**Kick-off: bench workstation for preparing nucleic acid samples**

Diagnostic laboratories receive swab samples in capped tubes. Staff open each by hand, pipette it into a plate and close it again, which is slow and exposes them. We will build an enclosed bench robot that identifies each tube, uncaps it, transfers the sample, recaps it and puts it back. Volume is 200 machines a year.

**Work**
- 96 tubes a run, within an hour: 48 of 17 x 120 mm, 24 of 17 x 65 mm, 24 of 13 mm diameter and 75 to 100 mm long.
- Ribbed screw caps, 17 to 22 mm across. The 22 mm caps may be tightened to 2 N m.
- Up to 1000 microlitres a sample, with standard 1000 microlitre filter tips, into a 96-well plate (127.76 x 85.48 mm, 9 mm pitch).

**Place**
- The cabinet stands on a 750 mm deep bench. Controls may overhang the front.
- It takes at most 1.6 m of bench length with everything swung to its widest, and reaches at most 1.6 m above the bench when open.
- Under 200 kg. One socket, 100 to 240 V, 500 W at most.

**User and safety**
- A loading opening at least 350 mm high. The door needs under 50 N and stays where it is left.
- Our 23 inch touchscreen (4 kg, VESA 100) turns at least 50 degrees towards a seated user and stays put when touched.
- The chamber runs below room pressure. Exhaust passes an H14 filter, and clean air reaches plate and tips before samples.
- Inside surfaces withstand ethanol and germicidal UV. Motors and lamp are dead while the door is open.

**Means**
We are an instrument maker with a machine shop and assembly hall. Our suppliers cover moulding, casting, sheet metal, extrusion, printing, turned parts, finishing, circuit boards and motion components.

## Design

**What one tube demands**

An hour for 96 tubes leaves 37.5 s for each: fetch, read, uncap, pipette, recap, return. A tool change in every cycle would waste that time, so cap gripper and pipette ride on one head, each with its own vertical drive. The hard load is the cap: 2 N m at 11 mm radius is 182 N at its rim, and the tube must be held against the same torque.

**Deck laid out by reach**

The tools sit 87 mm either side of the head's centre. With 600 mm of X travel the gripper covers x = -397 to 203 and the pipette -223 to 377. Racks therefore go on the left (-390 to -138), plate, tips and waste bin on the right, and the tube clamp at x = 80, where both tools reach.

Eight racks of 12 give 96 places. The open fingers set the 36 mm lane pitch: they pass a neighbouring 22 mm cap with 4 mm to spare.

Height is tight. At the top of travel a gripped 120 mm tube ends 355 mm above the bench, and standing caps reach 350. The 220 mm vertical rail less its 58.8 mm carriage leaves 161 mm of travel. A 65 mm tube in the low rack would need 180 mm. Racks for short tubes are raised instead, which brings the need to 149 mm, and to 156 mm for a 75 mm tube in a narrow rack.

**An arm from the back wall**

A portal with a rail at each end of Y is stiffer. But a second 150 mm beam at the front would hang across the top 80 mm of the loading opening. I use one 15 x 150 mm aluminium beam at the back, with two profile rails, and a 30 x 60 mm cantilever arm. With an assumed 80 N head at full reach the arm bends 80 x 419³ / (3 x 69,000 x 540,000) = 0.05 mm. The beam's twist counts for more: 80 N x 466 mm = 37 N m turns it between its posts, and I estimate that the head sinks 0.9 mm at mid-span. The sag repeats, so each place is taught with it.

Toothed belts drive X and Y at 72 mm a turn. A full motor step is 0.36 mm, so the drivers must microstep. Lead screws of 8 mm lead drive Z, with brakes that hold the tools when power goes.

**Turning a cap without slipping**

A captive linear motor pushes a rod through the hollow spindle. Slanted slots in a cam plate close two jaws with two fingers each. I estimate 180 N a jaw after friction. On a 22 mm cap that is 109 N a finger, 437 N in all. Smooth steel on polypropylene, at a friction of 0.2, would hold 437 x 0.2 x 11 mm = 0.96 N m and slip. The fingers therefore carry teeth that enter the cap's ribs. The fingers hang 42 mm below the jaws, so the jaws clear taller tubes nearby.

A 3 N m gear motor turns the spindle through 1:1 gears. The cap's thread lead differs from tube to tube, so the gripper floats 4 mm on springs above its lift nut.

The clamp closes two padded V-jaws with a right- and left-hand screw, so every tube is centred. At 250 N a jaw, for which the motor needs about 0.5 of its 0.65 N m, each of four pads carries 144 N. With an assumed friction of 0.5 they hold 4 x 144 x 0.5 x 8.45 mm = 2.4 N m.

**One millilitre by air**

A 5.95 mm stainless piston has 27.8 mm² of area, and 40 mm of stroke displaces 1112 microlitres. A 2 mm lead gives 0.28 microlitre a full step. A further 6 mm downwards strips the tip, so ejection needs no motor of its own. A pressure sensor in the cylinder detects the liquid surface and clots.

**A door that rises**

A door hinged at the top would sweep some 800 mm towards the user, and folded upright it would reach about 1.84 m. A sliding door lifted 400 mm tops out at 1430 mm. It weighs about 13 kg, or 128 N, nearly all carried by two 62 N gas springs. A 15 N friction sleeve in each holds the door where it is left. Its stiles run in polyethylene guides.

The pane is smoked polycarbonate, which stops UV-C. A bolt lock and a magnetic switch each control a relay. The two relays, which aren't in the model yet, go in series in the supply to motors and lamp. The stile has one hole for the bolt, where the shut door needs it. A second hole, to catch the open door, would let the bolt go home there and leave the magnetic switch alone to keep them dead. Without it the bolt stops against the raised stile after 2 of its 12 mm, and its relay stays off too.

The touchscreen hangs on a friction pivot with a pin and slot that allow 60 degrees. It stands 49 mm clear of the handle's path.

**Air from clean to dirty**

One fan feeds an H14 filter in the ceiling above plate and tips. The other draws air through slots behind the racks and a second H14 filter under the deck, then past the electrics in the base. The exhaust must outrun the supply, and a 50 Pa sensor watches the difference.

**Making 200 a year**

- Skins are 1.5 mm steel, laser cut, bent and powder coated. Moulds for panels this large make little sense for 200 sets. Holes stay clear of the bends.
- Liner and ceiling are 304 stainless sheet, for ethanol and UV.
- Posts, beam and arm are sawn 6061 bar. Rail seats are faced and tapped in one set-up, to keep them true.
- Flat aluminium brackets are laser-cut plate, drilled. All bare aluminium inside is to be anodised, which the model doesn't specify so far.
- The door stile has one constant section with pane seat and guide tongue, so it gets its own 6063 extrusion.
- Racks are milled from acetal. A groove that is shut at the grip end lets them in one way only.
- Spindle, piston and tip cone are turned 303. The cam plate is hardened 420 and the fingers are 17-4PH.

Rails, belts, motors, bearings, gas springs, filters, fans, lamp, lock, barcode reader, computer and power supply are bought.

**Order of assembly**

Legs and electrics go on the floor plate. The deck follows, with posts, sill, lock and exhaust filter. Then come liner, clamp, rack lanes and nests. The gantry is built and tested outside, rests on two pins in the rear posts and is bolted. Door, gas springs, side skins, ceiling and screen follow, and skirts, back and roof close the cabinet.

**Check against the brief**

- 96 tubes in the stated mix: met, with 4 standard, 2 raised and 2 narrow racks. A run of 96 long tubes needs four more standard racks.
- One hour: to be tested.
- Identifying and recapping: the gripper turns each tube before the barcode reader and screws its cap back on; both are to be tested.
- Caps of 17 to 22 mm: met; the fingers close on 15.3 to 33.6 mm.
- Opening at 2 N m: to be tested. The teeth must hold as well as a friction of 0.42 would.
- 1000 microlitres: met, 1112.
- Plate and tips: met. The nest has 0.64 and 0.72 mm of play, and spring clips push the plate into one corner.
- Bench depth: met; the cabinet is 683 mm over its rear screws, and only screen and handle overhang.
- Bench length: met, 1449 mm at the screen's widest swing.
- Height open: met, 1430 mm.
- Mass: estimated at 170 kg, to be weighed.
- Power: met. The supply gives 350 W, so even at 80% efficiency it draws 438 W.
- Opening: met with the screen swung aside, 398 mm clear. Facing forward, the screen hangs in front of the right end. With its centre 710 mm above the bench it would leave 329 mm there, 21 mm too little. It therefore sits at 735 mm, which leaves 735 - 160 - 221 = 354 mm if its case, assumed to be 320 mm high, is centred on the VESA holes: to be measured.
- Door force: estimated at up to 38 N, to be tested, as is holding at any height.
- Screen: 60 degrees, met; staying put is to be tested.
- H14 exhaust: met by layout. Direction of air: the tips lie under the supply filter's opening, but the plate's front 30 mm stands out from it. Its nest must move back, and smoke must then show the flow. Pressure is to be tested.
- Ethanol and UV: met by the 304 liner and ceiling, which neither attacks; the aluminium waits for its anodising. Plastics and rubber inside, among them the acetal racks, polyurethane clamp pads, belts and drag chains, age under UV-C, and ethanol swells polyurethane, so their life under both is to be tested.
- Door interlock: to be tested once its two relays are added.

Weak spots: a carried long tube clears standing caps by only 5 mm, and a raised tip clears the long tube in the clamp by 4 mm, both less the gantry's sag, so teaching must be exact. The door's guides, brush and foam are not airtight, so containment depends on the exhaust fan. When the pressure sensor sees the underpressure go, the controller stops the supply fan, recaps the open tube and keeps the door locked; for how long has to be worked out. If one gas spring loses its gas, the open door sinks with 128 - 62 - 2 x 15 = 36 N, and no bolt catches it. A catch that holds the raised door, yet leaves the lock's relay off, must be added before release.

The time for which the door stays locked isn't in the model below, and release waits for it. The response to lost underpressure is to be tried with the exhaust fan unplugged, and the reach of the screen's cable is to be checked.

design.py (build123d, millimetres) builds the pieces and their assembly, and ends with product, the parts list, where each made piece names the folder of its shop programs. Its other words: bodies: what moves as one, the first standing still; joins: how the copies of a body hold; joints: a tree, each at 0 in the pose drawn; flexible: thin and springy; stops: copies that meet at the end of a range; loops: pins that close a linkage; couples: gears, screws, belts and cables; followers: pushed along until they touch; springs: their two ends; order: each copy with the way it comes from, and how far; show: about six seconds of the product at work; along: threaded on before the wire is fixed; tube: a soft hose that may be pinched shut; yearly: how many are made in a year; spec: the ratings, loads, sizes and flows of such a product; harnesses: wires and cables with their ends, holds and runs, cut to length; tolerances: datums, sizes and fits that matter, by piece. Part 1 of 5:

FILE: design.py
from collections import namedtuple
from math import atan, cos, pi, radians, sin, sqrt, tan

from build123d import *


# Cabinet; a pair is a span from, to
SIDE, FRONT, BACK, TOP = 550, -340, 340, 1030
FOOT_H, FOOT_X, FOOT_Y = 50, 430, 270
SKIN, CORNER_R, FLANGE = 1.5, 42, 25
EDGE_BREAK = 0.3  # on cut edges that a hand meets
CORNER_X, EAVES = SIDE - CORNER_R, TOP - SKIN
BAND_Z, BAND_T, DECK_X = (197, 221), 3, 546
FLOOR_Z, DECK_Z, DECK_Y = (FOOT_H + SKIN, 57.5), (211, 221), (-325, 335)
DECK, CEILING = DECK_Z[1], 890
POST, WALL_X, WALL_Y = 40, 450, (-300, 285)  # frame bar, outside of the chamber
LINER, CEILING_T, CEILING_LAP, REAR_POST_X = 1, 2, 30, 410
LIGHT_X, LIGHT_H, LIGHT_BOARD, LIGHT_Z = 432, 6, (850, 10), 209
PORT_Z, INLET_Y, PORT_Y, PANEL_X = (67, 131), 175, 240, 544.5
HOLDER_Z, CLEAT_Y, CLEAT_Z = (164, 250), 90, 158
# Door and handle
DOOR_X, DOOR_Z, PANE, DOOR_LIFT = 505, (224, TOP), 6, 400
DOOR_MID, DOOR_H, PANE_BACK = sum(DOOR_Z) / 2, DOOR_Z[1] - DOOR_Z[0], FRONT + PANE
RAIL_X, RAIL_H, RAIL_T, STILE_X = 478, 60, 10, 500
RAIL_BACK, TONGUE_Y, TONGUE_X, GUIDE_PLAY = PANE_BACK + RAIL_T, (-313, -305), 466.5, 0.4
STRUT_Y, STRUT_Z, BALL_RISE, BALL_STUD = -317, (85, 585), 16, 12.5
LOCK_X, LOCK_Y, LOCK_Z, LOCK_THROW, SWITCH_Z = -482, WALL_Y[0] + POST, DOOR_MID + DOOR_LIFT / 2, 12, 880
HANDLE_X, HANDLE_ARM, HANDLE_BAR, HANDLE_NOSE, HANDLE_SLOPE, HANDLE_Z = 256, 12, (35, 20), (-390, 245), 22, (259, 268)
# Touchscreen
SCREEN, SCREEN_AT, PICTURE, VESA = (556, 42, 320), (583, -409, 735), (516, 284), 100
SCREEN_BACK, PIVOT_Y, LINK_Z, SWIVEL, STOP_R = SCREEN_AT[1] + SCREEN[1] / 2, -280, (677, 692), 60, 19
SHOULDER, DISCS = 40, 5  # the pivot screw's length; disc springs, each 1 high as fitted
PIVOT_SEAT = LINK_Z[1] + 2 + DISCS - SHOULDER
# Gantry
BEAM_X, BEAM_Y, BEAM_Z, BEAM_H, X_RAIL_Z = 445, (269, 284), 615, 150, 55
X_TRAVEL, Y_TRAVEL, HEAD_X, HEAD_Y = (-310, 290), (-190, 120), 107, -30
ARM_X, ARM_W, ARM_H, ARM_Y, PLATE_T = -12, 30, 60, (-280, 229), 12
BELT_OUT, BELT_W, PULLEY_R, BELT_LEAD, MOTOR_OUT = 13.5, 9, 11.08, 72, 35
X_BELT, Y_BELT, X_CLAMP, CHAIN_R, CHAIN_H, CHAIN_Y, CHAIN_HOLES, TRAY_T = (-400, 417), (-235, 198), -45, 28, 71, 267, 8, 5
CHEEK_X, CHEEK_Y, CHEEK_Z = (31, 41), 35, (557, 777)
TOOL_X, TOOL_Z, Z_SCREW, Z_LEAD = 87, 465, (63, -42), 8
BASE_BOARD, HEAD_BOARD, BOARD_EDGE, BOARD_Z, STANDOFF = (160, 120), (130, 120), 5, 800, 8
COVER_X, COVER_Z, COVER_DEPTH, OVERRUN = 80, (728, 878), 45, 10
Guide = namedtuple("Guide", "rail waist pitch hole head sink gap height width length holes thread")
HEAVY, MINI = Guide(15, 11, 60, 4.5, 7.5, 5.3, 4.3, 28, 34, 61.4, 26, 4), Guide(10, 12.6, 40, 3.5, 6, 4.5, 4, 16, 32, 58.8, 25, 3)
X_RAIL, Y_RAIL, Z_RAIL = *[high - low + HEAVY.length + 2 * OVERRUN for low, high in (X_TRAVEL, Y_TRAVEL)], CHEEK_Z[1] - CHEEK_Z[0]
X_MID, Y_MID, Z_TRAVEL = sum(X_TRAVEL) / 2 + ARM_X, sum(Y_TRAVEL) / 2, Z_RAIL - MINI.length
Z_BLOCK, BRIDGE_TOP, ARM_TOP, TRAY_TOP = CHEEK_Z[1] - MINI.length / 2, CHEEK_Z[1] + 10, BEAM_Z + ARM_H / 2, BEAM_Z + BEAM_H / 2 + TRAY_T
# Tools, with heights from the gripper's fingertips
TOOL_BACK, SLIDE_T, SHELF_Z, SLIDE_TOP = 22, 8, (212, 224), 305
FLOAT, FLOAT_R, FLOAT_TURN, FLOAT_SPRING, NUT_PLATE_T = 4, 17, -35, 9, 10
FINGER_TEETH, FINGER_MODULE, FINGER_BITE, FINGER_Y = 14, 0.5, 12, 8.5
JAW_Z, JAW_W, JAW_Y, JAW_OPEN, JAW_ROD_Z, CAM_PIN_Z = (42, 76), 16, 13.5, 19, 59, 71
CAM_STROKE, CAM_T, CHUCK_TOP, GEAR_TEETH, GEAR_Z, HOUSING_Z, BEARING_W, DRAW_CLIP_Z = 19, 6, 109, 40, (113, 121), (128, 154), 9, 190
FINGER_D, GUARD_X, GUARD_Z = FINGER_MODULE * (FINGER_TEETH + 2), 24.5, CHUCK_TOP + 1
CAM_TOP, CAP_D, TUBE_D, TUBE_L = CAM_PIN_Z + CAM_STROKE + 8, 22, 16.9, 120
JAW_X = sqrt((CAP_D / 2 + FINGER_D / 2) ** 2 - FINGER_Y ** 2)
CAM_DROP = (JAW_OPEN - JAW_X) * CAM_STROKE / (JAW_OPEN - JAW_W / 2)
CYLINDER_Z, GLAND_TOP, PISTON_D, PISTON_STROKE, EJECT, EJECT_Y, PISTON_SCREW_Y = (66, 136), 154, 6, 40, 6, -13, 20
PISTON_LEAD, LEAD_ANGLE, LEAD_BLEND, PISTON_NOSE = (3, 1.5), 15, 3, 0.5  # lead-ins at the tip and the shoulder, and the radii of their edges
CARRIER_Z, PORT_AT, SPIGOT, CONE_END = (GLAND_TOP + EJECT, GLAND_TOP + EJECT + 12), 84, 3, 12
# Deck
LANES, LANE_X, LANE_PITCH, LANE_Y, RIB_W, RIB_H, STOP_BAR = 8, -390, 36, (-186, 133), 10, 6, (12, 15)
LANE_SPAN, KEEPER_Z = (LANE_X - 15, LANE_X + LANE_PITCH * (LANES - 1) + 15), RIB_H + STOP_BAR[1] / 2
RACK_W, RACK_H, PLACES, PLACE_Y, PLACE_PITCH, PLACE_D, PLACE_DEPTH = 30, 49, 12, -175, 26, 17.25, 40
RAISED, RAISED_H, RAISED_DEPTH = 2, 75, 35  # racks that lift short tubes to the gripper
NARROW, NARROW_D, NARROW_DEPTH = 2, 13.25, 52  # racks for 13 mm tubes
VICE_AT, VICE_IN, VICE_WALL, VICE_Y, VICE_FLOOR, VICE_AXIS = (80, 5), 54, 10, (-35, 45), 40, 73
VICE_SCREW_Y, VICE_ROD_Y, VICE_JAW, VICE_GUIDE, VEE_DEPTH, PAD = 22, -22, 22, 40, 7, 2
VICE_GAP = (TUBE_D / 2 + PAD - 0.25) / sin(radians(60)) - VEE_DEPTH
NEST, NEST_POCKET, NEST_FLOOR, NEST_AT = (156, 114, 16), (128.4, 86.2), 6, [(222, -120), (222, 50)]
SBS, CLIP_T, CLIP_SLOPE = (127.76, 85.48), 0.3, 12
BIN, BIN_AT, DRIP_X, DRIP_Y, DRIP_H, READER_AT = (110, 260, 100), (372, -30), (-116, 36, 138), (-190, -68, 70), 10, (-20, 110)
# Air and light
FILTER, FILTER_H, GASKET, SQUEEZE, PLENUM_H, PLENUM_RIM, BAR_T, FAN = 305, 50, 6, 2, 25, 3, 6, (120, 38, 105)
INTAKE_AT, EXHAUST_AT, RETURN_Y, FILTER_EDGE = (215, 0), (-250, 120), (165, 250), FILTER / 2 + 2.8
FILTER_Z = GASKET - SQUEEZE
PLENUM_TOP = FILTER_Z + FILTER_H + GASKET - SQUEEZE + PLENUM_RIM + PLENUM_H
LAMP_L, LAMP_Y, LAMP_DROP, BALLAST_Y, CHAMBER_PORT = 590, -278, 24, -230, (0, 120)
SUPPLY_AT, BASE_BOARD_AT, EARTH_AT, COMPUTER_TOP, LOCK_WASHER = (250, 130), (-5, 170), (440, 90), 130, 0.8
# Wiring
GANTRY_RISER, CEILING_RISER, X_RISER, SCREEN_RISER, LOOP_X, TIE_PITCH, TIE_RISE = -190, 60, 335, (495, -205), 122, 140, 7.5

UP, DOWN, LEFT, RIGHT, FORE, AFT = (0, 0, 1), (0, 0, -1), (-1, 0, 0), (1, 0, 0), (0, -1, 0), (0, 1, 0)
CUT, STANDING, SIDES = Mode.SUBTRACT, (Align.CENTER, Align.CENTER, Align.MIN), (1, -1)


def pm(half, middle=0):
    return middle - half, middle + half


def at(point, z=UP, x=None):
    return Location(Plane(point, x_dir=x, z_dir=z))


def row(pitch, count, middle=0):
    return [middle + pitch * (k - (count - 1) / 2) for k in range(count)]


def rail_holes(guide, length, middle=0):
    return row(guide.pitch, int((length - 12) // guide.pitch) + 1, middle)


# The datum of each unit. A belt drive has x along the belt and z out of the face that carries it.
CABINET, ARM, HEAD = Location(), Pos(HEAD_X, 0, 0), Pos(HEAD_X, HEAD_Y, 0)
GRIPPER, PIPETTE = HEAD * Pos(-TOOL_X, 0, TOOL_Z), HEAD * Pos(TOOL_X, 0, TOOL_Z)
X_DRIVE, Y_DRIVE = at((0, BEAM_Y[0], BEAM_Z), FORE, RIGHT), at((HEAD_X + ARM_X + ARM_W / 2, 0, BEAM_Z), RIGHT, AFT)
X_GRIP, Y_GRIP = X_DRIVE * Pos(HEAD_X + X_CLAMP, 0, 0), Y_DRIVE * Pos(HEAD_Y, 0, 0)
X_HOME, Y_HOME = X_DRIVE * Pos(X_TRAVEL[1] + X_CLAMP + 14, 1, 0), Y_DRIVE * Pos(Y_TRAVEL[1] + 14, 1, 0)
VICE, READER = Pos(*VICE_AT, DECK) * Rot(0, 0, -90), Pos(*READER_AT, DECK)
X_RAILS, Y_RAILS = [X_DRIVE * Pos(X_MID, z, 0) for z in pm(X_RAIL_Z)], [ARM * at((ARM_X, Y_MID, ARM_TOP - ARM_H), DOWN, AFT)]
END_STOPS = [place * Rot(0, 0, a) * Pos(-length / 2, 0, 0) for place, length in ((X_RAILS[1], X_RAIL), (Y_RAILS[0], Y_RAIL)) for a in (0, 180)]
BEAM_PINS = [at((x, BEAM_Y[0], BEAM_Z - BEAM_H / 2 - 4), AFT) for x in pm(-REAR_POST_X)]
ARM_PIN_X, ARM_PIN_Z = ARM_X - 9, pm(23, BEAM_Z)
ARM_PINS = [ARM * at((ARM_PIN_X, ARM_Y[1] + 10, z), FORE) for z in ARM_PIN_Z]
FASCIA_PINS = [Pos(x, FRONT + 8, BAND_Z[0] - 4) for x in row(350, 3)]
DOOR_SWITCH, DOOR_MAGNET = at((-WALL_X - POST, WALL_Y[0] + 12, SWITCH_Z), LEFT, AFT), at((-WALL_X - POST - 5, TONGUE_Y[1], SWITCH_Z), FORE)
PIVOT, PANEL = Pos(SCREEN_AT[0], PIVOT_Y, 0), at((PANEL_X, 0, sum(PORT_Z) / 2), RIGHT, AFT)
CHEEKS = [HEAD, HEAD * Rot(0, 0, 180)]
Z_HOMES = [HEAD * at((s * CHEEK_X[1], 21, CHEEK_Z[1] - 20), (s, 0, 0), UP) for s in SIDES]
Z_MOTORS = [HEAD * at((s * Z_SCREW[0], Z_SCREW[1], BRIDGE_TOP), DOWN, RIGHT) for s in SIDES]
Z_NUTS = [HEAD * at((s * Z_SCREW[0], Z_SCREW[1], TOOL_Z + SHELF_Z[0] - drop), DOWN, AFT) for s, drop in zip(SIDES, (0, NUT_PLATE_T))]
NUT_PLATE = GRIPPER * Pos(TOOL_X - Z_SCREW[0], Z_SCREW[1], SHELF_Z[0]) * Rot(0, 0, FLOAT_TURN)
FLOAT_PINS = [NUT_PLATE * Pos(x, 0, 0) for x in pm(FLOAT_R)]
PISTON_HOME, SPINDLE_HOME = PIPETTE * at((4, EJECT_Y - 19, SHELF_Z[0]), DOWN, AFT), GRIPPER * at((9, -GUARD_X, GUARD_Z + 12), FORE, UP)
JAWS = [GRIPPER * Rot(0, 0, a) * Pos(JAW_X, 0, 0) for a in (0, 180)]
VICE_JAWS = [VICE * Pos(0, 0, VICE_AXIS) * Rot(0, a, 0) * Pos(VICE_GAP, 0, 0) for a in (0, 180)]
VICE_NUTS = [jaw * at((VICE_JAW, VICE_SCREW_Y, 0), RIGHT, UP) for jaw in VICE_JAWS]
VICE_MOTOR = VICE * at((-VICE_IN - VICE_WALL - MOTOR_OUT, VICE_SCREW_Y, VICE_AXIS), RIGHT, UP)
VICE_ENDS, COUPLING = [VICE * Pos(x, 0, 0) for x in pm(VICE_IN + VICE_WALL / 2)], VICE_MOTOR * Pos(0, 0, MOTOR_OUT - 11)
PISTON_MOTOR, PISTON_NUT = (PIPETTE * at((0, PISTON_SCREW_Y, z), DOWN, RIGHT) for z in (SHELF_Z[1], CARRIER_Z[0]))
CAP_MOTOR, GRIP_MOTOR = (GRIPPER * at(p, DOWN, RIGHT) for p in ((0, GEAR_TEETH, HOUSING_Z[0] + 5), (0, 0, SHELF_Z[1])))
DOOR_SIDES = [Pos(0, 0, DOOR_MID) * Rot(0, a, 0) for a in (0, 180)]
GUIDES = [Pos(0, 0, (DECK + EAVES) / 2) * Rot(0, a, 0) for a in (0, 180)]
LEGS = [Pos(x, y, FLOOR_Z[1]) for x in pm(FOOT_X) for y in pm(FOOT_Y)]
FRONT_POSTS = [Pos(s * (WALL_X + POST / 2), WALL_Y[0] + POST / 2, DECK) for s in SIDES]
REAR_POSTS = [Pos(s * REAR_POST_X, WALL_Y[1] + POST / 2, DECK) for s in SIDES]
RACKS = [Pos(LANE_X + k * LANE_PITCH, 0, DECK) for k in range(LANES)]
WARE = [Pos(x, y, DECK + NEST_FLOOR) for x, y in NEST_AT]  # two clips push each into its nest's rear right corner
NESTS = [ware * Pos((SBS[0] - NEST_POCKET[0]) / 2, (SBS[1] - NEST_POCKET[1]) / 2, -NEST_FLOOR) for ware in WARE]
CLIPS = [ware * edge for ware in WARE for edge in (Pos(-SBS[0] / 2, 0, 0), Pos(-48, -SBS[1] / 2, 0) * Rot(0, 0, 90))]
# Clean air falls on plate and tips, passes the clamp and the racks, and leaves through the deck behind them; z points away from the chamber.
AIR = [Pos(*INTAKE_AT, CEILING + CEILING_T), Pos(*EXHAUST_AT, DECK_Z[0]) * Rot(0, 180, 0)]
FANS = [AIR[0] * Pos(0, 0, PLENUM_TOP), AIR[1] * Pos(0, 0, PLENUM_TOP + FAN[1]) * Rot(0, 180, 0)]
BOARDS = [Pos(*BASE_BOARD_AT, FLOOR_Z[1] + STANDOFF), HEAD * at((0, CHEEK_Y + 2 + STANDOFF, BOARD_Z), AFT, LEFT)]
LIGHT, BANDS = Pos(0, FRONT + 7.5, LIGHT_Z), [Pos(0, 0, sum(BAND_Z) / 2) * Rot(0, a, 0) for a in (0, 180)]
DRIVES, BELTS = (X_DRIVE, Y_DRIVE), (X_BELT, Y_BELT)
MOTORS = [drive * at((span[1], 0, MOTOR_OUT), DOWN, RIGHT) for drive, span in zip(DRIVES, BELTS)]
PULLEYS = [motor * at((0, 0, MOTOR_OUT - BELT_OUT), DOWN, RIGHT) for motor in MOTORS]
IDLERS = [drive * Pos(span[0], 0, 0) for drive, span in zip(DRIVES, BELTS)]
PINION, DRAWN = GRIPPER * Pos(0, GEAR_TEETH, 0) * Rot(0, 0, 180 / GEAR_TEETH), GRIPPER * Pos(0, 0, -CAM_DROP)
SET_SCREWS = [hub * at((r, 0, z), RIGHT) for hub, r, z in ((PULLEYS[0], 9, 10), (PULLEYS[1], 9, 10), (PINION, 9, GEAR_Z[0] + 11), (COUPLING, 8, -5.5), (COUPLING, 8, 5.5))]
STRUTS = [Pos(s * (STILE_X + BALL_RISE), STRUT_Y, 0) * Rot(0, 0, 90 - s * 90) for s in SIDES]
FILTER_STUDS, FILTER_PINS = ([air * Pos(x, 0, -depth) for x in pm(FILTER_EDGE)] for air, depth in zip(AIR, (CEILING_T, 6)))
LAMP_ENDS = [Pos(x, LAMP_Y, CEILING - LAMP_DROP) for x in pm(LAMP_L / 2 + 5)]
X_CHAIN, Y_CHAIN = Pos(X_MID - 38, CHAIN_Y, TRAY_TOP), ARM * Pos(ARM_X, Y_MID, ARM_TOP) * Rot(0, 0, -90)
CHAIN_ENDS = [ARM * at((-60, CHAIN_Y, TRAY_TOP + CHAIN_H + 1), DOWN, RIGHT), HEAD * at((ARM_X, 10, ARM_TOP + CHAIN_H + 1), DOWN, AFT)]

# Screws: standard, thread, length, and the place of each head with z out of the work. Those of gantry, head, clamp and pivot take thread locker,
# those in the deck thread sealant.
Screws = namedtuple("Screws", "standard d length places")
CAP, BUTTON, SUNK = "ISO4762", "ISO7380", "ISO10642"
CLEARANCE, PITCH = {3: 3.4, 4: 4.5, 5: 5.5, 5.5: 6, 6: 6.6, 8: 9}, {3: 0.5, 4: 0.7, 5: 0.8, 6: 1, 8: 1.25, 12: 1.75}
HEADS = {CAP: {3: 5.5, 4: 7, 5: 8.5, 6: 10, 8: 13}, BUTTON: {3: 5.7, 4: 7.6, 5: 9.5, 6: 10.5, 8: 14}, "TAPPING": {5.5: 10.4}}


def screws(standard, d, length, out, points, *units):
    return Screws(standard, d, length, [unit * at(p, out) for unit in units or [CABINET] for p in points])


def square(pitch, z, x=0):
    return [(u, v, z) for u in pm(pitch / 2, x) for v in pm(pitch / 2)]


def board_holes(size, z=0):
    return [(x, y, z) for x in pm(size[0] / 2 - BOARD_EDGE) for y in pm(size[1] / 2 - BOARD_EDGE)]


EDGE_X, EDGE_Y, RAIL_ZS = SIDE - 16, (-240, 280), pm(X_RAIL_Z)
SCREWS = {
    "Leg screw": screws(SUNK, 8, 25, UP, [(0, 0, DECK - FLOOR_Z[1])], *LEGS),
    "Floor screw": screws(SUNK, 5, 16, DOWN, [(v, v, FLOOR_Z[0] - FLOOR_Z[1]) for v in pm(13)], *LEGS),
    "Post screw": screws(CAP, 8, 25, DOWN, [(0, 0, DECK_Z[0] - DECK)], *FRONT_POSTS, *REAR_POSTS),
    "Roof screw": screws(BUTTON, 8, 16, UP, [(0, 0, TOP - DECK)], *FRONT_POSTS, *REAR_POSTS),
    "Skin top screw": screws(BUTTON, 4, 8, UP, [(x, y, TOP + LOCK_WASHER) for x in pm(EDGE_X) for y in EDGE_Y]),
    "Skin foot screw": screws(BUTTON, 4, 16, DOWN, [(x, y, DECK_Z[0]) for x in pm(EDGE_X) for y in (-200, 120)]),
    "Back screw": screws(BUTTON, 4, 8, AFT, [(x, BACK + LOCK_WASHER, z) for x in pm(EDGE_X) for z in (160, 300, 950)]),
    "Back foot screw": screws(BUTTON, 4, 8, DOWN, [(x, BACK - 14, FOOT_H) for x in row(350, 3)]),
    "Skirt screw": screws(BUTTON, 4, 8, DOWN, [(x, y, FOOT_H - LOCK_WASHER) for x in pm(EDGE_X) for y in (-240, -20, 190)]),
    "Fascia screw": screws(BUTTON, 4, 8, DOWN, [(x, FRONT + 16, FOOT_H - LOCK_WASHER) for x in row(420, 3)]),
    "Sill screw": screws(CAP, 4, 20, DOWN, [(x, DECK_Y[0] + 8, BAND_Z[0]) for x in row(310, 4)]),
    "Holder screw": screws(BUTTON, 4, 10, LEFT, [(SIDE - SKIN, y, HOLDER_Z[0] + 14) for y in pm(8)]),
    "Cleat screw": screws(BUTTON, 3, 6, LEFT, [(SIDE - SKIN, y, z) for y in pm(CLEAT_Y) for z in pm(17, CLEAT_Z)]),
    "Liner screw": screws(BUTTON, 4, 10, FORE, [(0, -POST / 2 - LINER, z) for z in (40, 640)], *REAR_POSTS),
    "Jamb screw": screws(BUTTON, 4, 10, LEFT, [(WALL_X - LINER, -280, z - DOOR_MID) for z in pm(250, DOOR_MID)], *DOOR_SIDES),
    "Beam screw": screws(CAP, 8, 35, UP, [(x, z, 0) for x in pm(REAR_POST_X) for z in pm(50)], X_DRIVE),
    "Ceiling rear screw": screws(BUTTON, 4, 12, FORE, [(0, -POST / 2 - LINER - CEILING_T, CEILING + 20 - DECK)], *REAR_POSTS),
    "Ceiling right screw": screws(BUTTON, 4, 12, LEFT, [(WALL_X - LINER - CEILING_T, -275, CEILING + 20)]),
    "Ceiling left screw": screws(BUTTON, 4, 12, RIGHT, [(LINER + CEILING_T - WALL_X, -275, CEILING + 20)]),
    "Filter screw": screws(CAP, 5, 100, UP, [(x, y, PLENUM_TOP + BAR_T) for x in pm(110) for y in pm(FILTER_EDGE)], *AIR),
    "Fan screw": screws("TAPPING", 5.5, 13, DOWN, square(FAN[2], PLENUM_TOP - SKIN), *AIR),
    "Lamp screw": screws(BUTTON, 3, 8, UP, [(x, y, CEILING + CEILING_T) for x in pm(LAMP_L / 2 + 5) for y in pm(9, LAMP_Y)]),
    "Ballast screw": screws(BUTTON, 4, 8, DOWN, [(x, BALLAST_Y, CEILING) for x in pm(60)]),
    "Guide screw": screws(CAP, 4, 25, FORE, [(WALL_X + 8, WALL_Y[0] - 17, z) for z in row(360, 3)], *GUIDES),
    "Stile screw": screws(BUTTON, 5, 35, RIGHT, [(STILE_X, PANE_BACK + RAIL_T / 2, z) for m in pm((DOOR_H - RAIL_H) / 2) for z in pm(18, m)], *DOOR_SIDES),
    "Handle screw": screws(CAP, 4, 25, AFT, [(x, RAIL_BACK, z) for x in pm(HANDLE_X - HANDLE_ARM / 2) for z in HANDLE_Z]),
    "Door switch screw": screws(CAP, 3, 14, UP, [(0, 0, 8)], DOOR_SWITCH),
    "Lock screw": screws(CAP, 4, 50, FORE, [(LOCK_X, WALL_Y[0], z) for z in pm(15, LOCK_Z)]),
    "Right stop screw": screws(CAP, 4, 16, LEFT, [(WALL_X - LINER - 5, y, DOOR_Z[0] + RAIL_H + DOOR_LIFT + 20) for y in (-290, -270)]),
    "Left stop screw": screws(CAP, 4, 16, RIGHT, [(LINER + 5 - WALL_X, y, DOOR_Z[0] + RAIL_H + DOOR_LIFT + 20) for y in (-290, -270)]),
    "Strut block screw": screws(CAP, 5, 45, UP, [(x, y, FLOOR_Z[1] + 39) for x in pm(STILE_X - 10) for y in pm(9, STRUT_Y)]),
    "Screen post screw": screws(CAP, 6, 55, LEFT, [(WALL_X - LINER, PIVOT_Y, z) for z in pm(15, LINK_Z[0] - 27)]),
    "Link screw": screws(SUNK, 5, 16, FORE, [(x, SCREEN_BACK, sum(LINK_Z) / 2) for x in pm(14, SCREEN_AT[0])]),
    "Screen screw": screws(BUTTON, 4, 12, AFT, [(x, SCREEN_BACK + 5, z) for x in pm(VESA / 2, SCREEN_AT[0]) for z in pm(VESA / 2, SCREEN_AT[2])]),
    "Supply screw": screws(BUTTON, 4, 10, DOWN, [(x, y, FLOOR_Z[0]) for x in pm(75, SUPPLY_AT[0]) for y in pm(25, SUPPLY_AT[1])]),
    "Computer screw": screws(BUTTON, 4, 10, DOWN, [(490, y, FLOOR_Z[0]) for y in (225, 305)]),
    "Panel screw": screws(BUTTON, 4, 6, UP, [(PANEL_X - 14, y, FLOOR_Z[1] + SKIN) for y in (120, 197)]),
    "Earth screw": screws(BUTTON, 4, 8, UP, [(*EARTH_AT, FLOOR_Z[1] + 2 * LOCK_WASHER)]),
    "Base board screw": screws(BUTTON, 3, 6, UP, board_holes(BASE_BOARD, 1.6), BOARDS[0]),
    "Head board screw": screws(BUTTON, 3, 6, UP, board_holes(HEAD_BOARD, 1.6), BOARDS[1]),
    "Board cover screw": screws(BUTTON, 3, 6, UP, [(x, 20, COVER_DEPTH + LINER - STANDOFF) for x in pm(COVER_X - 9)], BOARDS[1]),
    "Lane screw": screws(SUNK, 3, 12, UP, [(0, LANE_Y[0] + 25, RIB_H)], *RACKS),
    "Rack stop screw": screws(CAP, 4, 30, UP, [(LANE_PITCH / 2, LANE_Y[1] + STOP_BAR[0] / 2, RIB_H + STOP_BAR[1])], *RACKS[::3]),
    "Keeper": screws(SUNK, 3, 8, AFT, [(0, LANE_Y[1], KEEPER_Z)], *RACKS),
    "Nest screw": screws(SUNK, 4, 16, UP, [(x, 0, NEST_FLOOR) for x in pm(45)], *NESTS),
    "Clip screw": screws(BUTTON, 3, 6, UP, [(-9, 0, NEST[2] - NEST_FLOOR + CLIP_T)], *CLIPS),
    "Fence screw": screws(SUNK, 4, 16, UP, [(BIN_AT[0] + s * 45, BIN_AT[1] + s * (BIN[1] / 2 + 8), DECK + 6) for s in SIDES]),
    "Tray screw": screws(CAP, 5, 10, UP, [(x, DRIP_Y[2] - 9, DECK) for x in (DRIP_X[0] + 16, DRIP_X[1] - 16)]),  # their heads locate the drip tray
    "Clamp screw": screws(CAP, 5, 50, UP, [(x, 0, VICE_FLOOR) for x in pm(VICE_IN - 12)], VICE),
    "Clamp end screw": screws(CAP, 5, 20, RIGHT, [(VICE_IN + VICE_WALL, y, VICE_FLOOR - 12) for y in pm(25)], *[VICE * Pos(0, sum(VICE_Y) / 2, 0) * Rot(0, 0, a) for a in (0, 180)]),
    "Clamp cover screw": screws(BUTTON, 4, 8, AFT, [(0, (VICE_Y[1] - VICE_Y[0]) / 2 + LINER, VICE_FLOOR - 8)], *[VICE * Pos(0, sum(VICE_Y) / 2, 0) * Rot(0, 0, a) for a in (0, 180)]),
    "Clamp motor screw": screws(CAP, 3, 45, UP, square(31, MOTOR_OUT + 6), VICE_MOTOR),
    "Right jaw screw": screws(CAP, 3, 10, UP, [(x, 0, 3.5) for x in pm(8)], VICE_NUTS[0]),
    "Left jaw screw": screws(CAP, 3, 10, UP, [(x, 0, 3.5) for x in pm(8)], VICE_NUTS[1]),
    "Reader foot screw": screws(BUTTON, 4, 10, UP, [(x, 18, 2) for x in pm(14)], READER),
    "Reader screw": screws(BUTTON, 3, 6, AFT, [(x, 2, 85) for x in pm(14)], READER),
    "X rail screw": screws(CAP, 4, 20, UP, [(x, z, HEAVY.rail - HEAVY.sink) for x in rail_holes(HEAVY, X_RAIL, X_MID) for z in RAIL_ZS], X_DRIVE),
    "Y rail screw": screws(CAP, 4, 20, DOWN, [(ARM_X, y, ARM_TOP - ARM_H - HEAVY.rail + HEAVY.sink) for y in rail_holes(HEAVY, Y_RAIL, Y_MID)], ARM),
    "End stop screw": screws(SUNK, 4, 35, UP, [(-7.5, y, HEAVY.height - 1) for y in pm(9)], *END_STOPS),
    "Z rail screw": screws(CAP, 3, 12, RIGHT, [(CHEEK_X[1] + MINI.rail - MINI.sink, 0, z) for z in rail_holes(MINI, Z_RAIL, sum(CHEEK_Z) / 2)], *CHEEKS),
    "X carriage screw": screws(CAP, 4, 16, FORE, [(x, ARM_Y[1], BEAM_Z + z) for x in pm(HEAVY.holes / 2, ARM_X) for m in RAIL_ZS for z in pm(HEAVY.holes / 2, m)], ARM),
    "Arm screw": screws(BUTTON, 8, 30, AFT, [(ARM_X, ARM_Y[1] + PLATE_T, z) for z in pm(14, BEAM_Z)], ARM),
    "Chain tray screw": screws(SUNK, 4, 12, UP, [(x, sum(BEAM_Y) / 2, TRAY_TOP) for x in (-30, 150, 310)]),
    "X chain screw": screws(SUNK, 3, 6, UP, [(-10, y, 2) for y in pm(CHAIN_HOLES / 2)], X_CHAIN),
    "Y chain screw": screws(SUNK, 3, 8, UP, [(-10, y, 2) for y in pm(CHAIN_HOLES / 2)], Y_CHAIN),
    "X link screw": screws(BUTTON, 3, 5, UP, [(0, y, 2) for y in pm(CHAIN_HOLES / 2)], CHAIN_ENDS[0]),
    "Y link screw": screws(BUTTON, 3, 5, UP, [(0, y, 2) for y in pm(CHAIN_HOLES / 2)], CHAIN_ENDS[1]),
    "Chain arm screw": screws(BUTTON, 4, 10, FORE, [(-50, ARM_Y[1] - 2, BEAM_Z + z) for z in (40, 62)], ARM),
    "Y carriage screw": screws(CAP, 4, 16, DOWN, square(HEAVY.holes, CHEEK_Z[0] - PLATE_T, ARM_X), HEAD),
    "Saddle screw": screws(CAP, 4, 20, DOWN, [(sum(CHEEK_X) / 2, y, CHEEK_Z[0] - PLATE_T) for y in pm(24)], *CHEEKS),
    "Bridge screw": screws(CAP, 4, 20, UP, [(sum(CHEEK_X) / 2, y, BRIDGE_TOP) for y in pm(12)], *CHEEKS),
    "Board plate screw": screws(BUTTON, 4, 10, AFT, [(x, CHEEK_Y + 2, sum((CHEEK_Z[1], BRIDGE_TOP)) / 2) for x in pm(22)], HEAD),
    "Z motor screw": screws(CAP, 3, 14, UP, square(31, 10), *Z_MOTORS),
    "Z sensor screw": screws(CAP, 3, 14, UP, [(0, 0, 8)], *Z_HOMES),
    "Housing screw": screws(CAP, 4, 16, RIGHT, [(TOOL_BACK + SLIDE_T, y, z) for y in pm(16) for z in pm(7, sum(HOUSING_Z) / 2)], GRIPPER),
    "Gripper shelf screw": screws(CAP, 4, 16, RIGHT, [(TOOL_BACK + SLIDE_T, y, sum(SHELF_Z) / 2) for y in pm(9)], GRIPPER),
    "Cap motor screw": screws(CAP, 3, 10, UP, square(28 / sqrt(2), 5), CAP_MOTOR),
    "Grip motor screw": screws(CAP, 3, 16, UP, square(31, 12), GRIP_MOTOR),
    "Guard screw": screws(SUNK, 3, 25, DOWN, [(-18.5, -18.5, GUARD_Z), (18.5, GEAR_TEETH + 18.5, GUARD_Z)], GRIPPER),
    "Spindle sensor screw": screws(CAP, 3, 12, UP, [(0, 0, 8)], SPINDLE_HOME),
    "Piston sensor screw": screws(CAP, 3, 14, UP, [(0, 0, 8)], PISTON_HOME),
    "Chuck screw": screws(CAP, 4, 12, DOWN, [(x, 0, CHUCK_TOP - 5.5) for x in pm(13)], GRIPPER),
    "Cylinder screw": screws(CAP, 4, 16, LEFT, [(-TOOL_BACK - SLIDE_T, y, z) for y in pm(11) for z in (100, 125)], PIPETTE),
    "Pipette shelf screw": screws(CAP, 4, 16, LEFT, [(-TOOL_BACK - SLIDE_T, y, sum(SHELF_Z) / 2) for y in pm(12)], PIPETTE),
    "Piston motor screw": screws(CAP, 3, 12, UP, square(31, 8), PISTON_MOTOR),
    "Carrier screw": screws(CAP, 3, 10, UP, [(x, 0, 3.5) for x in pm(8)], PISTON_NUT),
    "Gland screw": screws(CAP, 3, 20, UP, [(x, 0, GLAND_TOP - 4) for x in pm(9)], PIPETTE),
}
for name, drive, grip, home, (idler, motor) in (("X", X_DRIVE, X_GRIP, X_HOME, X_BELT), ("Y", Y_DRIVE, Y_GRIP, Y_HOME, Y_BELT)):
    SCREWS |= {
        f"{name} motor screw": screws(CAP, 4, 50, UP, square(47.14, MOTOR_OUT + 5, motor), drive),
        f"{name} tensioner screw": screws(CAP, 4, 16, UP, [(idler - 28, v, 6) for v in pm(6)], drive),
        f"{name} idler screw": screws(CAP, 5, 20, UP, [(idler, 0, 21)], drive),
        f"{name} belt screw": screws(CAP, 3, 12, AFT, [(u, 4 - PULLEY_R, w) for u in pm(15) for w in pm(7, BELT_OUT)], grip),
        f"{name} belt block screw": screws(CAP, 4, 20, UP, [(u, -20, HEAVY.height + (PLATE_T if name == "X" else 5)) for u in pm(6)], grip),
        f"{name} sensor screw": screws(CAP, 3, 14, UP, [(0, 0, 8)], home)}
for name, side, nut in (("Pipette", CHEEKS[0], Z_NUTS[0]), ("Gripper", CHEEKS[1], Z_NUTS[1])):
    SCREWS |= {
        f"{name} slide screw": screws(BUTTON, 3, 12, RIGHT, [(TOOL_X - TOOL_BACK, y, z) for y in pm(MINI.holes / 2) for z in pm(MINI.holes / 2, Z_BLOCK)], side),
        f"{name} lift screw": screws(CAP, 3, 10, UP, [(x, 0, 3.5) for x in pm(8)], nut)}
# Studs of bought parts, and the clinch nuts behind the skins' flanges
STUDS = {
    "Buffer": screws(None, 4, 10, RIGHT, [(0, 0, HEAVY.rail + 6)], *END_STOPS),
    "Base standoff": screws(None, 3, 6, UP, board_holes(BASE_BOARD, -STANDOFF), BOARDS[0]),
    "Cover standoff": screws(None, 3, 6, UP, [(0, 0, -COVER_DEPTH - LINER)], *SCREWS["Board cover screw"].places),
    "Head standoff": screws(None, 3, 6, UP, board_holes(HEAD_BOARD, -STANDOFF), BOARDS[1])}
NUTS = [place * Pos(0, 0, -grip) * Rot(180, 0, 0) for name, grip in (("Skin top screw", 2 * SKIN + LOCK_WASHER), ("Skin foot screw", 10 + SKIN), ("Back screw", 2 * SKIN + LOCK_WASHER)) for place in SCREWS[name].places]
FILTER_NUTS = [place * at((0, 0, -PLENUM_TOP - BAR_T - CEILING_T), DOWN) for place in SCREWS["Filter screw"].places[:4]]
# Serrated washers bite through the paint and earth each skin
BONDS = [(name, place * Pos(0, 0, -LOCK_WASHER)) for name in ("Skirt screw", "Fascia screw", "Back screw", "Skin top screw") for place in SCREWS[name].places]
# Split grommets seal round the wires that leave the chamber: place, wall, bore
GROMMETS = {"Gantry grommet": (at((GANTRY_RISER, WALL_Y[1] - LINER / 2, 715), AFT), LINER, 6.8), "X grommet": (at((X_RISER, WALL_Y[1] - LINER / 2, 510), AFT), LINER, 5),
            "Clamp grommet": (Pos(45, 165, DECK - 5), 10, 4.5), "Reader grommet": (READER * Pos(-40, 40, -5), 10, 3.6), "Screen grommet": (Pos(*SCREEN_RISER, DECK - 5), 10, 4.6)}
SCREEN_BUSH = at((SIDE - SKIN / 2, PIVOT_Y + 4, 608), RIGHT)
# Rows of cable tie mounts: the copy that carries them, the way out of it, the way of the cable, the first one's place, how many
ON_FLOOR, UNDER_DECK, BEHIND_LINER, ON_CEILING = ("Floor-1", UP), ("Deck-1", DOWN), ("Liner-1", AFT), ("Ceiling-1", UP)
TIE_ROWS = {
    **{name: (*ON_FLOOR, along, (x, y, FLOOR_Z[1]), count) for name, along, x, y, count in (
        ("mains", LEFT, 420, 160, 1), ("supply", LEFT, 340, 55, 3), ("gantry foot", LEFT, -70, 280, 1), ("x foot", RIGHT, 20, 322, 3), ("ceiling foot", AFT, 70, 265, 1),
        ("exhaust", LEFT, -120, 95, 1))},
    **{name: (*UNDER_DECK, along, (x, y, DECK_Z[0]), count) for name, along, x, y, count in (
        ("bus", RIGHT, -30, 200, 4), ("reader", RIGHT, 30, 110, 4), ("front", (0.8, -0.6, 0), -60, 85, 4), ("light", FORE, 392, -270, 1), ("screen", FORE, SCREEN_RISER[0], 150, 3))},
    **{f"{name} riser": (*BEHIND_LINER, UP, (x, WALL_Y[1], z), count) for name, x, z, count in (("gantry", GANTRY_RISER, 235, 4), ("x", X_RISER, 280, 2), ("ceiling", CEILING_RISER, 280, 5))},
    **{name: (*ON_CEILING, along, (x, y, CEILING + CEILING_T), count) for name, along, x, y, count in (("roof", FORE, 25, 230, 3), ("lamp 1", LEFT, -90, -272, 2), ("lamp 2", RIGHT, 90, -272, 2), ("door", LEFT, -90, -140, 3))},
    "plenum": ("Plenum-1", UP, FORE, (INTAKE_AT[0] - 45, 120, CEILING + CEILING_T + PLENUM_TOP), 1),
    "door drop": ("Liner-1", LEFT, DOWN, (-WALL_X, -140, 890), 1),
    "screen riser": ("Liner-1", RIGHT, UP, (WALL_X, SCREEN_RISER[1], 330), 2),
    "post": ("Right post-1", RIGHT, UP, (WALL_X + POST, PIVOT_Y + 4, 555), 1),
    "beam": ("Beam-1", FORE, UP, (X_RISER, BEAM_Y[0], 570), 1),
    "x chain": ("Chain tray-1", UP, RIGHT, (X_MID - 73, CHAIN_Y, TRAY_TOP), 1),
    "x chain end": ("Chain arm-1", DOWN, RIGHT, (HEAD_X - 82, CHAIN_Y, TRAY_TOP + CHAIN_H + 1), 1),
    "chain arm top": ("Chain arm-1", UP, RIGHT, (HEAD_X - 75, CHAIN_Y, TRAY_TOP + CHAIN_H + 3), 1),
    "chain arm": ("Chain arm-1", FORE, DOWN, (HEAD_X - 40, ARM_Y[1] - 2, 730), 1),
    "arm": ("Arm-1", UP, FORE, (HEAD_X + ARM_X, Y_MID + 175, ARM_TOP), 2),
    "y chain end": ("Board plate-1", DOWN, FORE, (HEAD_X + ARM_X, HEAD_Y + 26.5, ARM_TOP + CHAIN_H + 1), 1),
    **{f"{name} loop": ("Board plate-1", FORE, DOWN, (HEAD_X + s * LOOP_X, HEAD_Y + CHEEK_Y, 750), 1) for name, s in zip(("pipette", "gripper"), SIDES)},
    **{f"{name} shelf": (f"{name.title()} shelf-1", (s, 0, 0), UP, (HEAD_X + s * (TOOL_X + 28), HEAD_Y - 32, TOOL_Z + sum(SHELF_Z) / 2), 1) for name, s in zip(("pipette", "gripper"), SIDES)},
    "cylinder": ("Cylinder-1", RIGHT, DOWN, (HEAD_X + TOOL_X + 18, HEAD_Y, TOOL_Z + 122), 1)}
MOUNTS = {f"{name} {k + 1}": (copy, Vector(first) + Vector(along) * TIE_PITCH * k, out, along) for name, (copy, out, along, first, count) in TIE_ROWS.items() for k in range(count)}
WIDE_MOUNTS = [name for name, mount in MOUNTS.items() if mount[0] in ("Floor-1", "Deck-1", "Liner-1", "Ceiling-1", "Plenum-1")]
SMALL_MOUNTS = [name for name in MOUNTS if name not in WIDE_MOUNTS]
SCREWS["Tie screw"] = screws(BUTTON, 3, 6, UP, [(0, 0, 1.5)], *[at(*MOUNTS[name][1:]) for name in SMALL_MOUNTS])


# Features that many pieces share
def block(x, y, z, mode=Mode.ADD):
    with Locations((sum(x) / 2, sum(y) / 2, sum(z) / 2)):
        Box(abs(x[1] - x[0]), abs(y[1] - y[0]), abs(z[1] - z[0]), mode=mode)


def pin(d, start, along, length, mode=Mode.ADD):
    with Locations(at(start, along)):
        Cylinder(d / 2, length, align=STANDING, mode=mode)


def bore(d, start, along, length):
    pin(d, start, along, length, CUT)


def field(x, y, radius=0, mode=Mode.ADD):
    with Locations((sum(x) / 2, sum(y) / 2)):
        size = abs(x[1] - x[0]), abs(y[1] - y[0])
        RectangleRounded(*size, radius, mode=mode) if radius else Rectangle(*size, mode=mode)


def sink(d, depth, places, unit=CABINET):
    """Holes down from places that are given in the product, in a piece whose datum is unit."""
    with Locations(*[unit.inverse() * place * Rot(180, 0, 0) for place in places]):
        Cylinder(d / 2, depth, align=STANDING, mode=CUT)


def clear(*names, unit=CABINET, counterbore=False):
    for standard, d, length, places in map(SCREWS.get, names):
        sink(CLEARANCE[d], length, places, unit)
        with Locations(*[unit.inverse() * place * Rot(180 * (standard == SUNK), 0, 0) for place in places]):
            if standard == SUNK:
                Cone(1.12 * d, d / 2, 0.62 * d, align=STANDING, mode=CUT)
            elif counterbore:
                Cylinder(HEADS[standard][d] / 2 + 0.5, d + 2, align=STANDING, mode=CUT)


def tap(*names, unit=CABINET, through=False):
    for _, d, length, places in map((SCREWS | STUDS).get, names):
        sink(d, length + (10 if through else 4 * PITCH[d]), places, unit)


def grommet_holes():
    sink(20, 12, [place * Pos(0, 0, 6) for place, _, _ in GROMMETS.values()])


def flange(start, along, length, out, up, height, t, wings=0):
    """A square bend of inside radius t with its reliefs; start is on the outer corner, wings widen the leg."""
    def section(before):
        return Plane(Vector(start) - Vector(along) * before, x_dir=out, z_dir=Vector(out).cross(Vector(up)))
    with BuildSketch(section(t), mode=Mode.PRIVATE) as relief:
        field((-2.5 * t, t), (0, t))
    extrude(relief.sketch, amount=length + 2 * t, dir=along, mode=CUT)
    with BuildSketch(section(0), mode=Mode.PRIVATE) as leg:
        Polygon((-2.5 * t, 0), (0, 0), (0, height), (-t, height), (-t, t), (-2.5 * t, t), align=None)
        for corner, radius in (((0, 0), 2 * t), ((-t, t), t)):
            fillet(leg.vertices().sort_by_distance(corner)[0], radius)
    extrude(leg.sketch, amount=length, dir=along)
    if wings:
        with BuildSketch(section(wings), mode=Mode.PRIVATE) as wide:
            field((-t, 0), (3 * t, height))
        extrude(wide.sketch, amount=length + 2 * wings, dir=along)


def pan(x, y, z, up, heights, t):
    """A sheet with a flange on each side: front, back, left, right."""
    block((x[0] + 2.5 * t, x[1] - 2.5 * t), (y[0] + 2.5 * t, y[1] - 2.5 * t), (z, z + up[2] * t))
    wide, deep = x[1] - x[0] - 6 * t, y[1] - y[0] - 6 * t
    walls = (((x[0] + 3 * t, y[0], z), RIGHT, wide, FORE), ((x[0] + 3 * t, y[1], z), RIGHT, wide, AFT), ((x[0], y[0] + 3 * t, z), AFT, deep, LEFT), ((x[1], y[0] + 3 * t, z), AFT, deep, RIGHT))
    for wall, height in zip(walls, heights):
        flange(*wall, up, height, t, wings=2 * t - 0.2)


def turned(*profile):
    """Revolves the points (diameter, z) about z."""
    with BuildSketch(Plane.XZ, mode=Mode.PRIVATE) as half:
        Polygon(*[(d / 2, z) for d, z in profile], align=None)
    revolve(half.sketch, Axis.Z)


def round_upright(part, radius, *corners):
    fillet([part.edges().filter_by(Axis.Z).sort_by(lambda e: (e.center().X - x) ** 2 + (e.center().Y - y) ** 2)[0] for x, y in corners], radius)


# Frame
def make_floor():
    with BuildPart() as floor:
        block(pm(DECK_X), (FRONT + 4, DECK_Y[1]), FLOOR_Z)
        round_upright(floor, CORNER_R - 4, (-SIDE, FRONT), (SIDE, FRONT))
        with BuildSketch(Plane.XY.offset(FLOOR_Z[0])):  # the filtered exhaust cools the electrics on its way out
            with Locations((SUPPLY_AT[0], -60)), GridLocations(20, 0, 10, 1):
                SlotOverall(90, 8, rotation=90)
        extrude(amount=FLOOR_Z[1] - FLOOR_Z[0], mode=CUT)
        sink(13, 6, LEGS)
        clear("Floor screw", "Supply screw", "Computer screw")
        tap("Skirt screw", "Fascia screw", "Back foot screw", "Strut block screw", "Panel screw", "Earth screw", "Base standoff")
    return floor.part


def make_leg():
    with BuildPart() as leg:
        Box(POST, POST, DECK_Z[0] - FLOOR_Z[1], align=STANDING)
        bore(12, (0, 0, 0), UP, 40)
        tap("Leg screw", "Floor screw", unit=LEGS[0])
    return leg.part


def make_deck():
    with BuildPart() as deck:
        with BuildSketch(Plane.XY.offset(DECK_Z[0])):
            field(pm(DECK_X), (DECK_Y[0] + 27, DECK_Y[1]))
            field(pm(STILE_X - 2), DECK_Y)
            field(pm(FILTER / 2 - 20, EXHAUST_AT[0]), RETURN_Y, 10, CUT)
            field(pm(380), (WALL_Y[1] + 2, BACK + 10), 8, CUT)  # harnesses
        extrude(amount=DECK - DECK_Z[0])
        grommet_holes()
        sink(4.98, 7, [place * Pos(0, 0, 6) for place in FILTER_PINS])
        clear("Leg screw", "Post screw", "Skin foot screw")
        tap("Sill screw", "Lane screw", "Rack stop screw", "Nest screw", "Fence screw", "Tray screw", "Clamp screw", "Reader foot screw", "Filter screw", through=True)
    return deck.part


def make_post(unit, *threads):
    with BuildPart() as post:
        Box(POST, POST, EAVES - DECK, align=STANDING)
        tap("Post screw", "Roof screw", *threads, unit=unit)
    return post.part


def make_rear_post():
    with BuildPart() as post:
        add(make_post(REAR_POSTS[0], "Liner screw", "Beam screw", "Ceiling rear screw"))
        sink(7.98, 20, [place * Pos(0, 0, 32) for place in BEAM_PINS], REAR_POSTS[0])
    return post.part


def make_left_post():
    with BuildPart() as post:
        add(make_post(FRONT_POSTS[1], "Jamb screw", "Guide screw", "Ceiling left screw", "Left stop screw", "Door switch screw"))
        sink(8.4, POST, [at((LOCK_X, LOCK_Y, LOCK_Z), AFT)], FRONT_POSTS[1])
        clear("Lock screw", unit=FRONT_POSTS[1])
    return post.part


def make_right_post():
    with BuildPart() as post:
        add(make_post(FRONT_POSTS[0], "Jamb screw", "Guide screw", "Ceiling right screw", "Right stop screw", "Tie screw"))
        clear("Screen post screw", unit=FRONT_POSTS[0])
    return post.part


def make_liner():
    top = CEILING + CEILING_LAP
    with BuildPart() as liner:  # it laps the ceiling's flanges
        block(pm(WALL_X - 2.5 * LINER), (WALL_Y[1] - LINER, WALL_Y[1]), (DECK, top))
        for s in SIDES:
            flange((s * WALL_X, WALL_Y[1], DECK), UP, top - DECK, (s, 0, 0), FORE, WALL_Y[1] - WALL_Y[0], LINER)
        clear("Liner screw", "Jamb screw", "Beam screw", "Right stop screw", "Left stop screw", "Screen post screw", "Ceiling rear screw", "Ceiling right screw", "Ceiling left screw")
        sink(CLEARANCE[8], 20, [place * Pos(0, 0, 30) for place in BEAM_PINS])
        grommet_holes()
    return liner.part


def make_ceiling():
    with BuildPart() as ceiling:
        pan(pm(WALL_X - LINER), (WALL_Y[0], WALL_Y[1] - LINER), CEILING, UP, (EAVES - 1 - CEILING, *[CEILING_LAP] * 3), CEILING_T)
        with BuildSketch(Plane.XY.offset(CEILING)):
            with Locations(INTAKE_AT):
                RectangleRounded(FILTER - 40, FILTER - 40, 10)
            with Locations(CHAMBER_PORT):
                Circle(CLEARANCE[5] / 2)
        extrude(amount=CEILING_T, mode=CUT)
        sink(8, CEILING_T, [place * Pos(0, 0, LAMP_DROP + CEILING_T) for place in LAMP_ENDS])  # the lamp's leads
        sink(4.97, CEILING_T, [place * Pos(0, 0, CEILING_T) for place in FILTER_STUDS])
        sink(6.4, CEILING_T, FILTER_NUTS)
        clear("Ceiling rear screw", "Ceiling right screw", "Ceiling left screw", "Lamp screw", "Ballast screw")
    return ceiling.part


# Skins
def corner_sheet(s, z, inset, t, rear):
    """A sheet along one side that is rolled round the front corner."""
    with BuildSketch(Plane.XY.offset(z[0])) as plan:
        field((0, s * (SIDE - inset)), (FRONT + inset, rear))
        fillet(plan.vertices().sort_by_distance((s * SIDE, FRONT))[0], CORNER_R - inset)
        field((-s * SIDE, s * (SIDE - inset - t)), (FRONT + inset + t, 2 * BACK), CORNER_R - inset - t, CUT)
        field((0, s * CORNER_X), pm(2 * BACK), mode=CUT)
    extrude(plan.sketch, amount=z[1] - z[0], dir=UP)


def dress(panel):
    """Breaks the long edges of a panel's cut faces."""
    cut_faces = panel.faces().filter_by(GeomType.PLANE).filter_by(lambda f: 2 * f.area / f.outer_wire().length < SKIN)
    chamfer(cut_faces.edges().filter_by(lambda e: e.length > 5 * SKIN), EDGE_BREAK)


def make_side(s, z, dressed):
    with BuildPart() as side:
        corner_sheet(s, z, 0, SKIN, BACK - 3.5 * SKIN)
        flange((s * SIDE, BACK - SKIN, z[0]), UP, z[1] - z[0], AFT, (-s, 0, 0), FLANGE, SKIN)
        for level, out in zip(z, (DOWN, UP)):
            flange((s * SIDE, -275, level), AFT, 595, out, (-s, 0, 0), FLANGE, SKIN)
        if dressed:
            dress(side)
        sink(5.4, SKIN, NUTS)
    return side.part


def make_left_skin(dressed=True):
    return make_side(-1, (DECK, EAVES), dressed)


def make_right_skin(dressed=True):
    with BuildPart() as skin:
        add(make_side(1, (DECK, EAVES), dressed))
        block(pm(5, SIDE), pm(16, PIVOT_Y + 4), pm(26, LINK_Z[0] - 27), CUT)  # the screen's post
        sink(20, 10, [SCREEN_BUSH * Pos(0, 0, 5)])
    return skin.part


def make_skirt(s, dressed):
    with BuildPart() as skirt:
        add(make_side(s, (FOOT_H, BAND_Z[0] - 1), dressed))
        clear("Skirt screw")
    return skirt.part


def make_left_skirt(dressed=True):
    return make_skirt(-1, dressed)


def make_right_skirt(dressed=True):
    with BuildPart() as skirt:
        add(make_skirt(1, dressed))
        with BuildSketch(Plane.YZ.offset(SIDE)):
            field(pm(24, INLET_Y), PORT_Z, 3)
            field(pm(37, PORT_Y), PORT_Z, 3)
        extrude(amount=-SKIN, mode=CUT)
        clear("Holder screw", "Cleat screw")
    return skirt.part


def make_fascia(dressed=True):
    with BuildPart() as fascia:
        block(pm(DOOR_X + 1), (FRONT, FRONT + SKIN), (FOOT_H, BAND_Z[0]))
        flange((-470, FRONT, FOOT_H), RIGHT, 940, DOWN, AFT, FLANGE, SKIN)
        flange((-400, FRONT, BAND_Z[0]), RIGHT, 800, UP, AFT, 14, SKIN)
        if dressed:
            dress(fascia)
        sink(4.5, 10, [place * Pos(0, 0, 10) for place in FASCIA_PINS])
        clear("Fascia screw")
    return fascia.part


def make_back(dressed=True):
    with BuildPart() as back:
        with BuildSketch(Plane.XZ.offset(-BACK)):
            field(pm(SIDE - 2), (FOOT_H, EAVES), 3)
        extrude(amount=SKIN)
        for level, out in ((FOOT_H, DOWN), (EAVES, UP)):  # screwed to the floor; a ledge for the roof
            flange((-380, BACK, level), RIGHT, 760, out, FORE, FLANGE, SKIN)
        if dressed:
            dress(back)
        with BuildSketch(Plane.XZ.offset(-BACK)):
            with Locations((0, 135)), GridLocations(16, 0, 30, 1):
                SlotOverall(80, 5, rotation=90)
        extrude(amount=SKIN, mode=CUT)
        clear("Back screw", "Back foot screw")
    return back.part


def make_roof():
    with BuildPart() as roof:
        with BuildSketch(Plane.XY.offset(EAVES)) as plan:
            field(pm(SIDE), (FRONT, BACK))
            fillet(plan.vertices().group_by(Axis.Y)[0], CORNER_R)
            field(pm(CORNER_X), (2 * FRONT, WALL_Y[0] - 2), 2, CUT)
            with Locations(INTAKE_AT), GridLocations(10, 62, 19, 3):
                SlotOverall(56, 6, rotation=90, mode=CUT)
        extrude(amount=SKIN)
        clear("Roof screw", "Skin top screw")
    return roof.part


def make_band():
    with BuildPart() as band:
        corner_sheet(1, pm((BAND_Z[1] - BAND_Z[0] - 0.4) / 2), SIDE - DECK_X - BAND_T, BAND_T, BACK - 4)
    return band.part


def make_sill():
    with BuildPart() as sill:
        block(pm(DOOR_X + 1), (FRONT, DECK_Y[0]), BAND_Z)
        chamfer(sill.edges().filter_by(Axis.Z).group_by(Axis.Y)[-1], 6)  # clears the gas springs
        block(pm(STILE_X - 14), (DECK_Y[0], DECK_Y[0] + 16), (BAND_Z[0], DECK_Z[0]))
        fillet(sill.edges().filter_by(Axis.Z).filter_by(lambda e: abs(e.center().X) < STILE_X and abs(e.center().Y - DECK_Y[0]) < 1), 5.5)
        block(pm(LIGHT_X + 0.5), (FRONT, DECK_Y[0]), (DECK - LIGHT_H, DECK), CUT)
        with BuildSketch(Plane.XY.offset(LIGHT_Z)):  # the light board's channel
            field(pm(LIGHT_X - 2), pm(5.5, FRONT + 7.5), 3)
        extrude(amount=DECK - LIGHT_Z, mode=CUT)
        with BuildSketch(Plane.XY.offset(BAND_Z[0])):  # the light board's plug
            field(pm(8, LIGHT_BOARD[0] / 2 - 10), pm(4, FRONT + 7.5), 3)
        extrude(amount=DECK - BAND_Z[0], mode=CUT)
        sink(3.98, 8, [place * Pos(0, 0, 12) for place in FASCIA_PINS])
        clear("Sill screw")
    return sill.part

def make_diffuser():
    with BuildPart() as diffuser:
        Box(2 * LIGHT_X, 14.5, LIGHT_H, align=STANDING)
    return diffuser.part


def make_holder():
    with BuildPart() as holder:
        with BuildSketch(Plane.XZ) as side:
            Polygon((SIDE, HOLDER_Z[0]), (SIDE + 12, HOLDER_Z[0]), (SIDE + 18, HOLDER_Z[0] + 9), (SIDE + 18, HOLDER_Z[1] - 9), (SIDE + 12, HOLDER_Z[1]), (SIDE, HOLDER_Z[1]), align=None)
            fillet(side.vertices().filter_by_position(Axis.X, SIDE + 1, 2 * SIDE), 2)
        extrude(amount=15, both=True)
        tap("Holder screw")
    return holder.part


def make_cleat():
    with BuildPart() as cleat:
        with BuildSketch(Plane.YZ):
            RectangleRounded(22, 50, 3)
        extrude(amount=9)
        block((4, 9), pm(11), pm(3), CUT)  # takes a cord
        tap("Cleat screw", unit=Pos(SIDE, CLEAT_Y, CLEAT_Z))
    return cleat.part


def make_port_panel():
    with BuildPart() as panel:
        block((PANEL_X - SKIN, PANEL_X), (112, 285), (FLOOR_Z[1] + 2.5 * SKIN, PORT_Z[1] + 8))
        flange((PANEL_X, 112, FLOOR_Z[1]), AFT, 91, DOWN, LEFT, FLANGE, SKIN)
        with BuildSketch(Plane(PANEL)):
            with Locations((INLET_Y, 0)):  # IEC C14 inlet
                Rectangle(27.5, 47.5)
            with Locations((PORT_Y, 0)), GridLocations(0, 19, 1, 3):
                RectangleRounded(20, 14, 1)
        extrude(amount=-SKIN, mode=CUT)
        clear("Panel screw")
    return panel.part
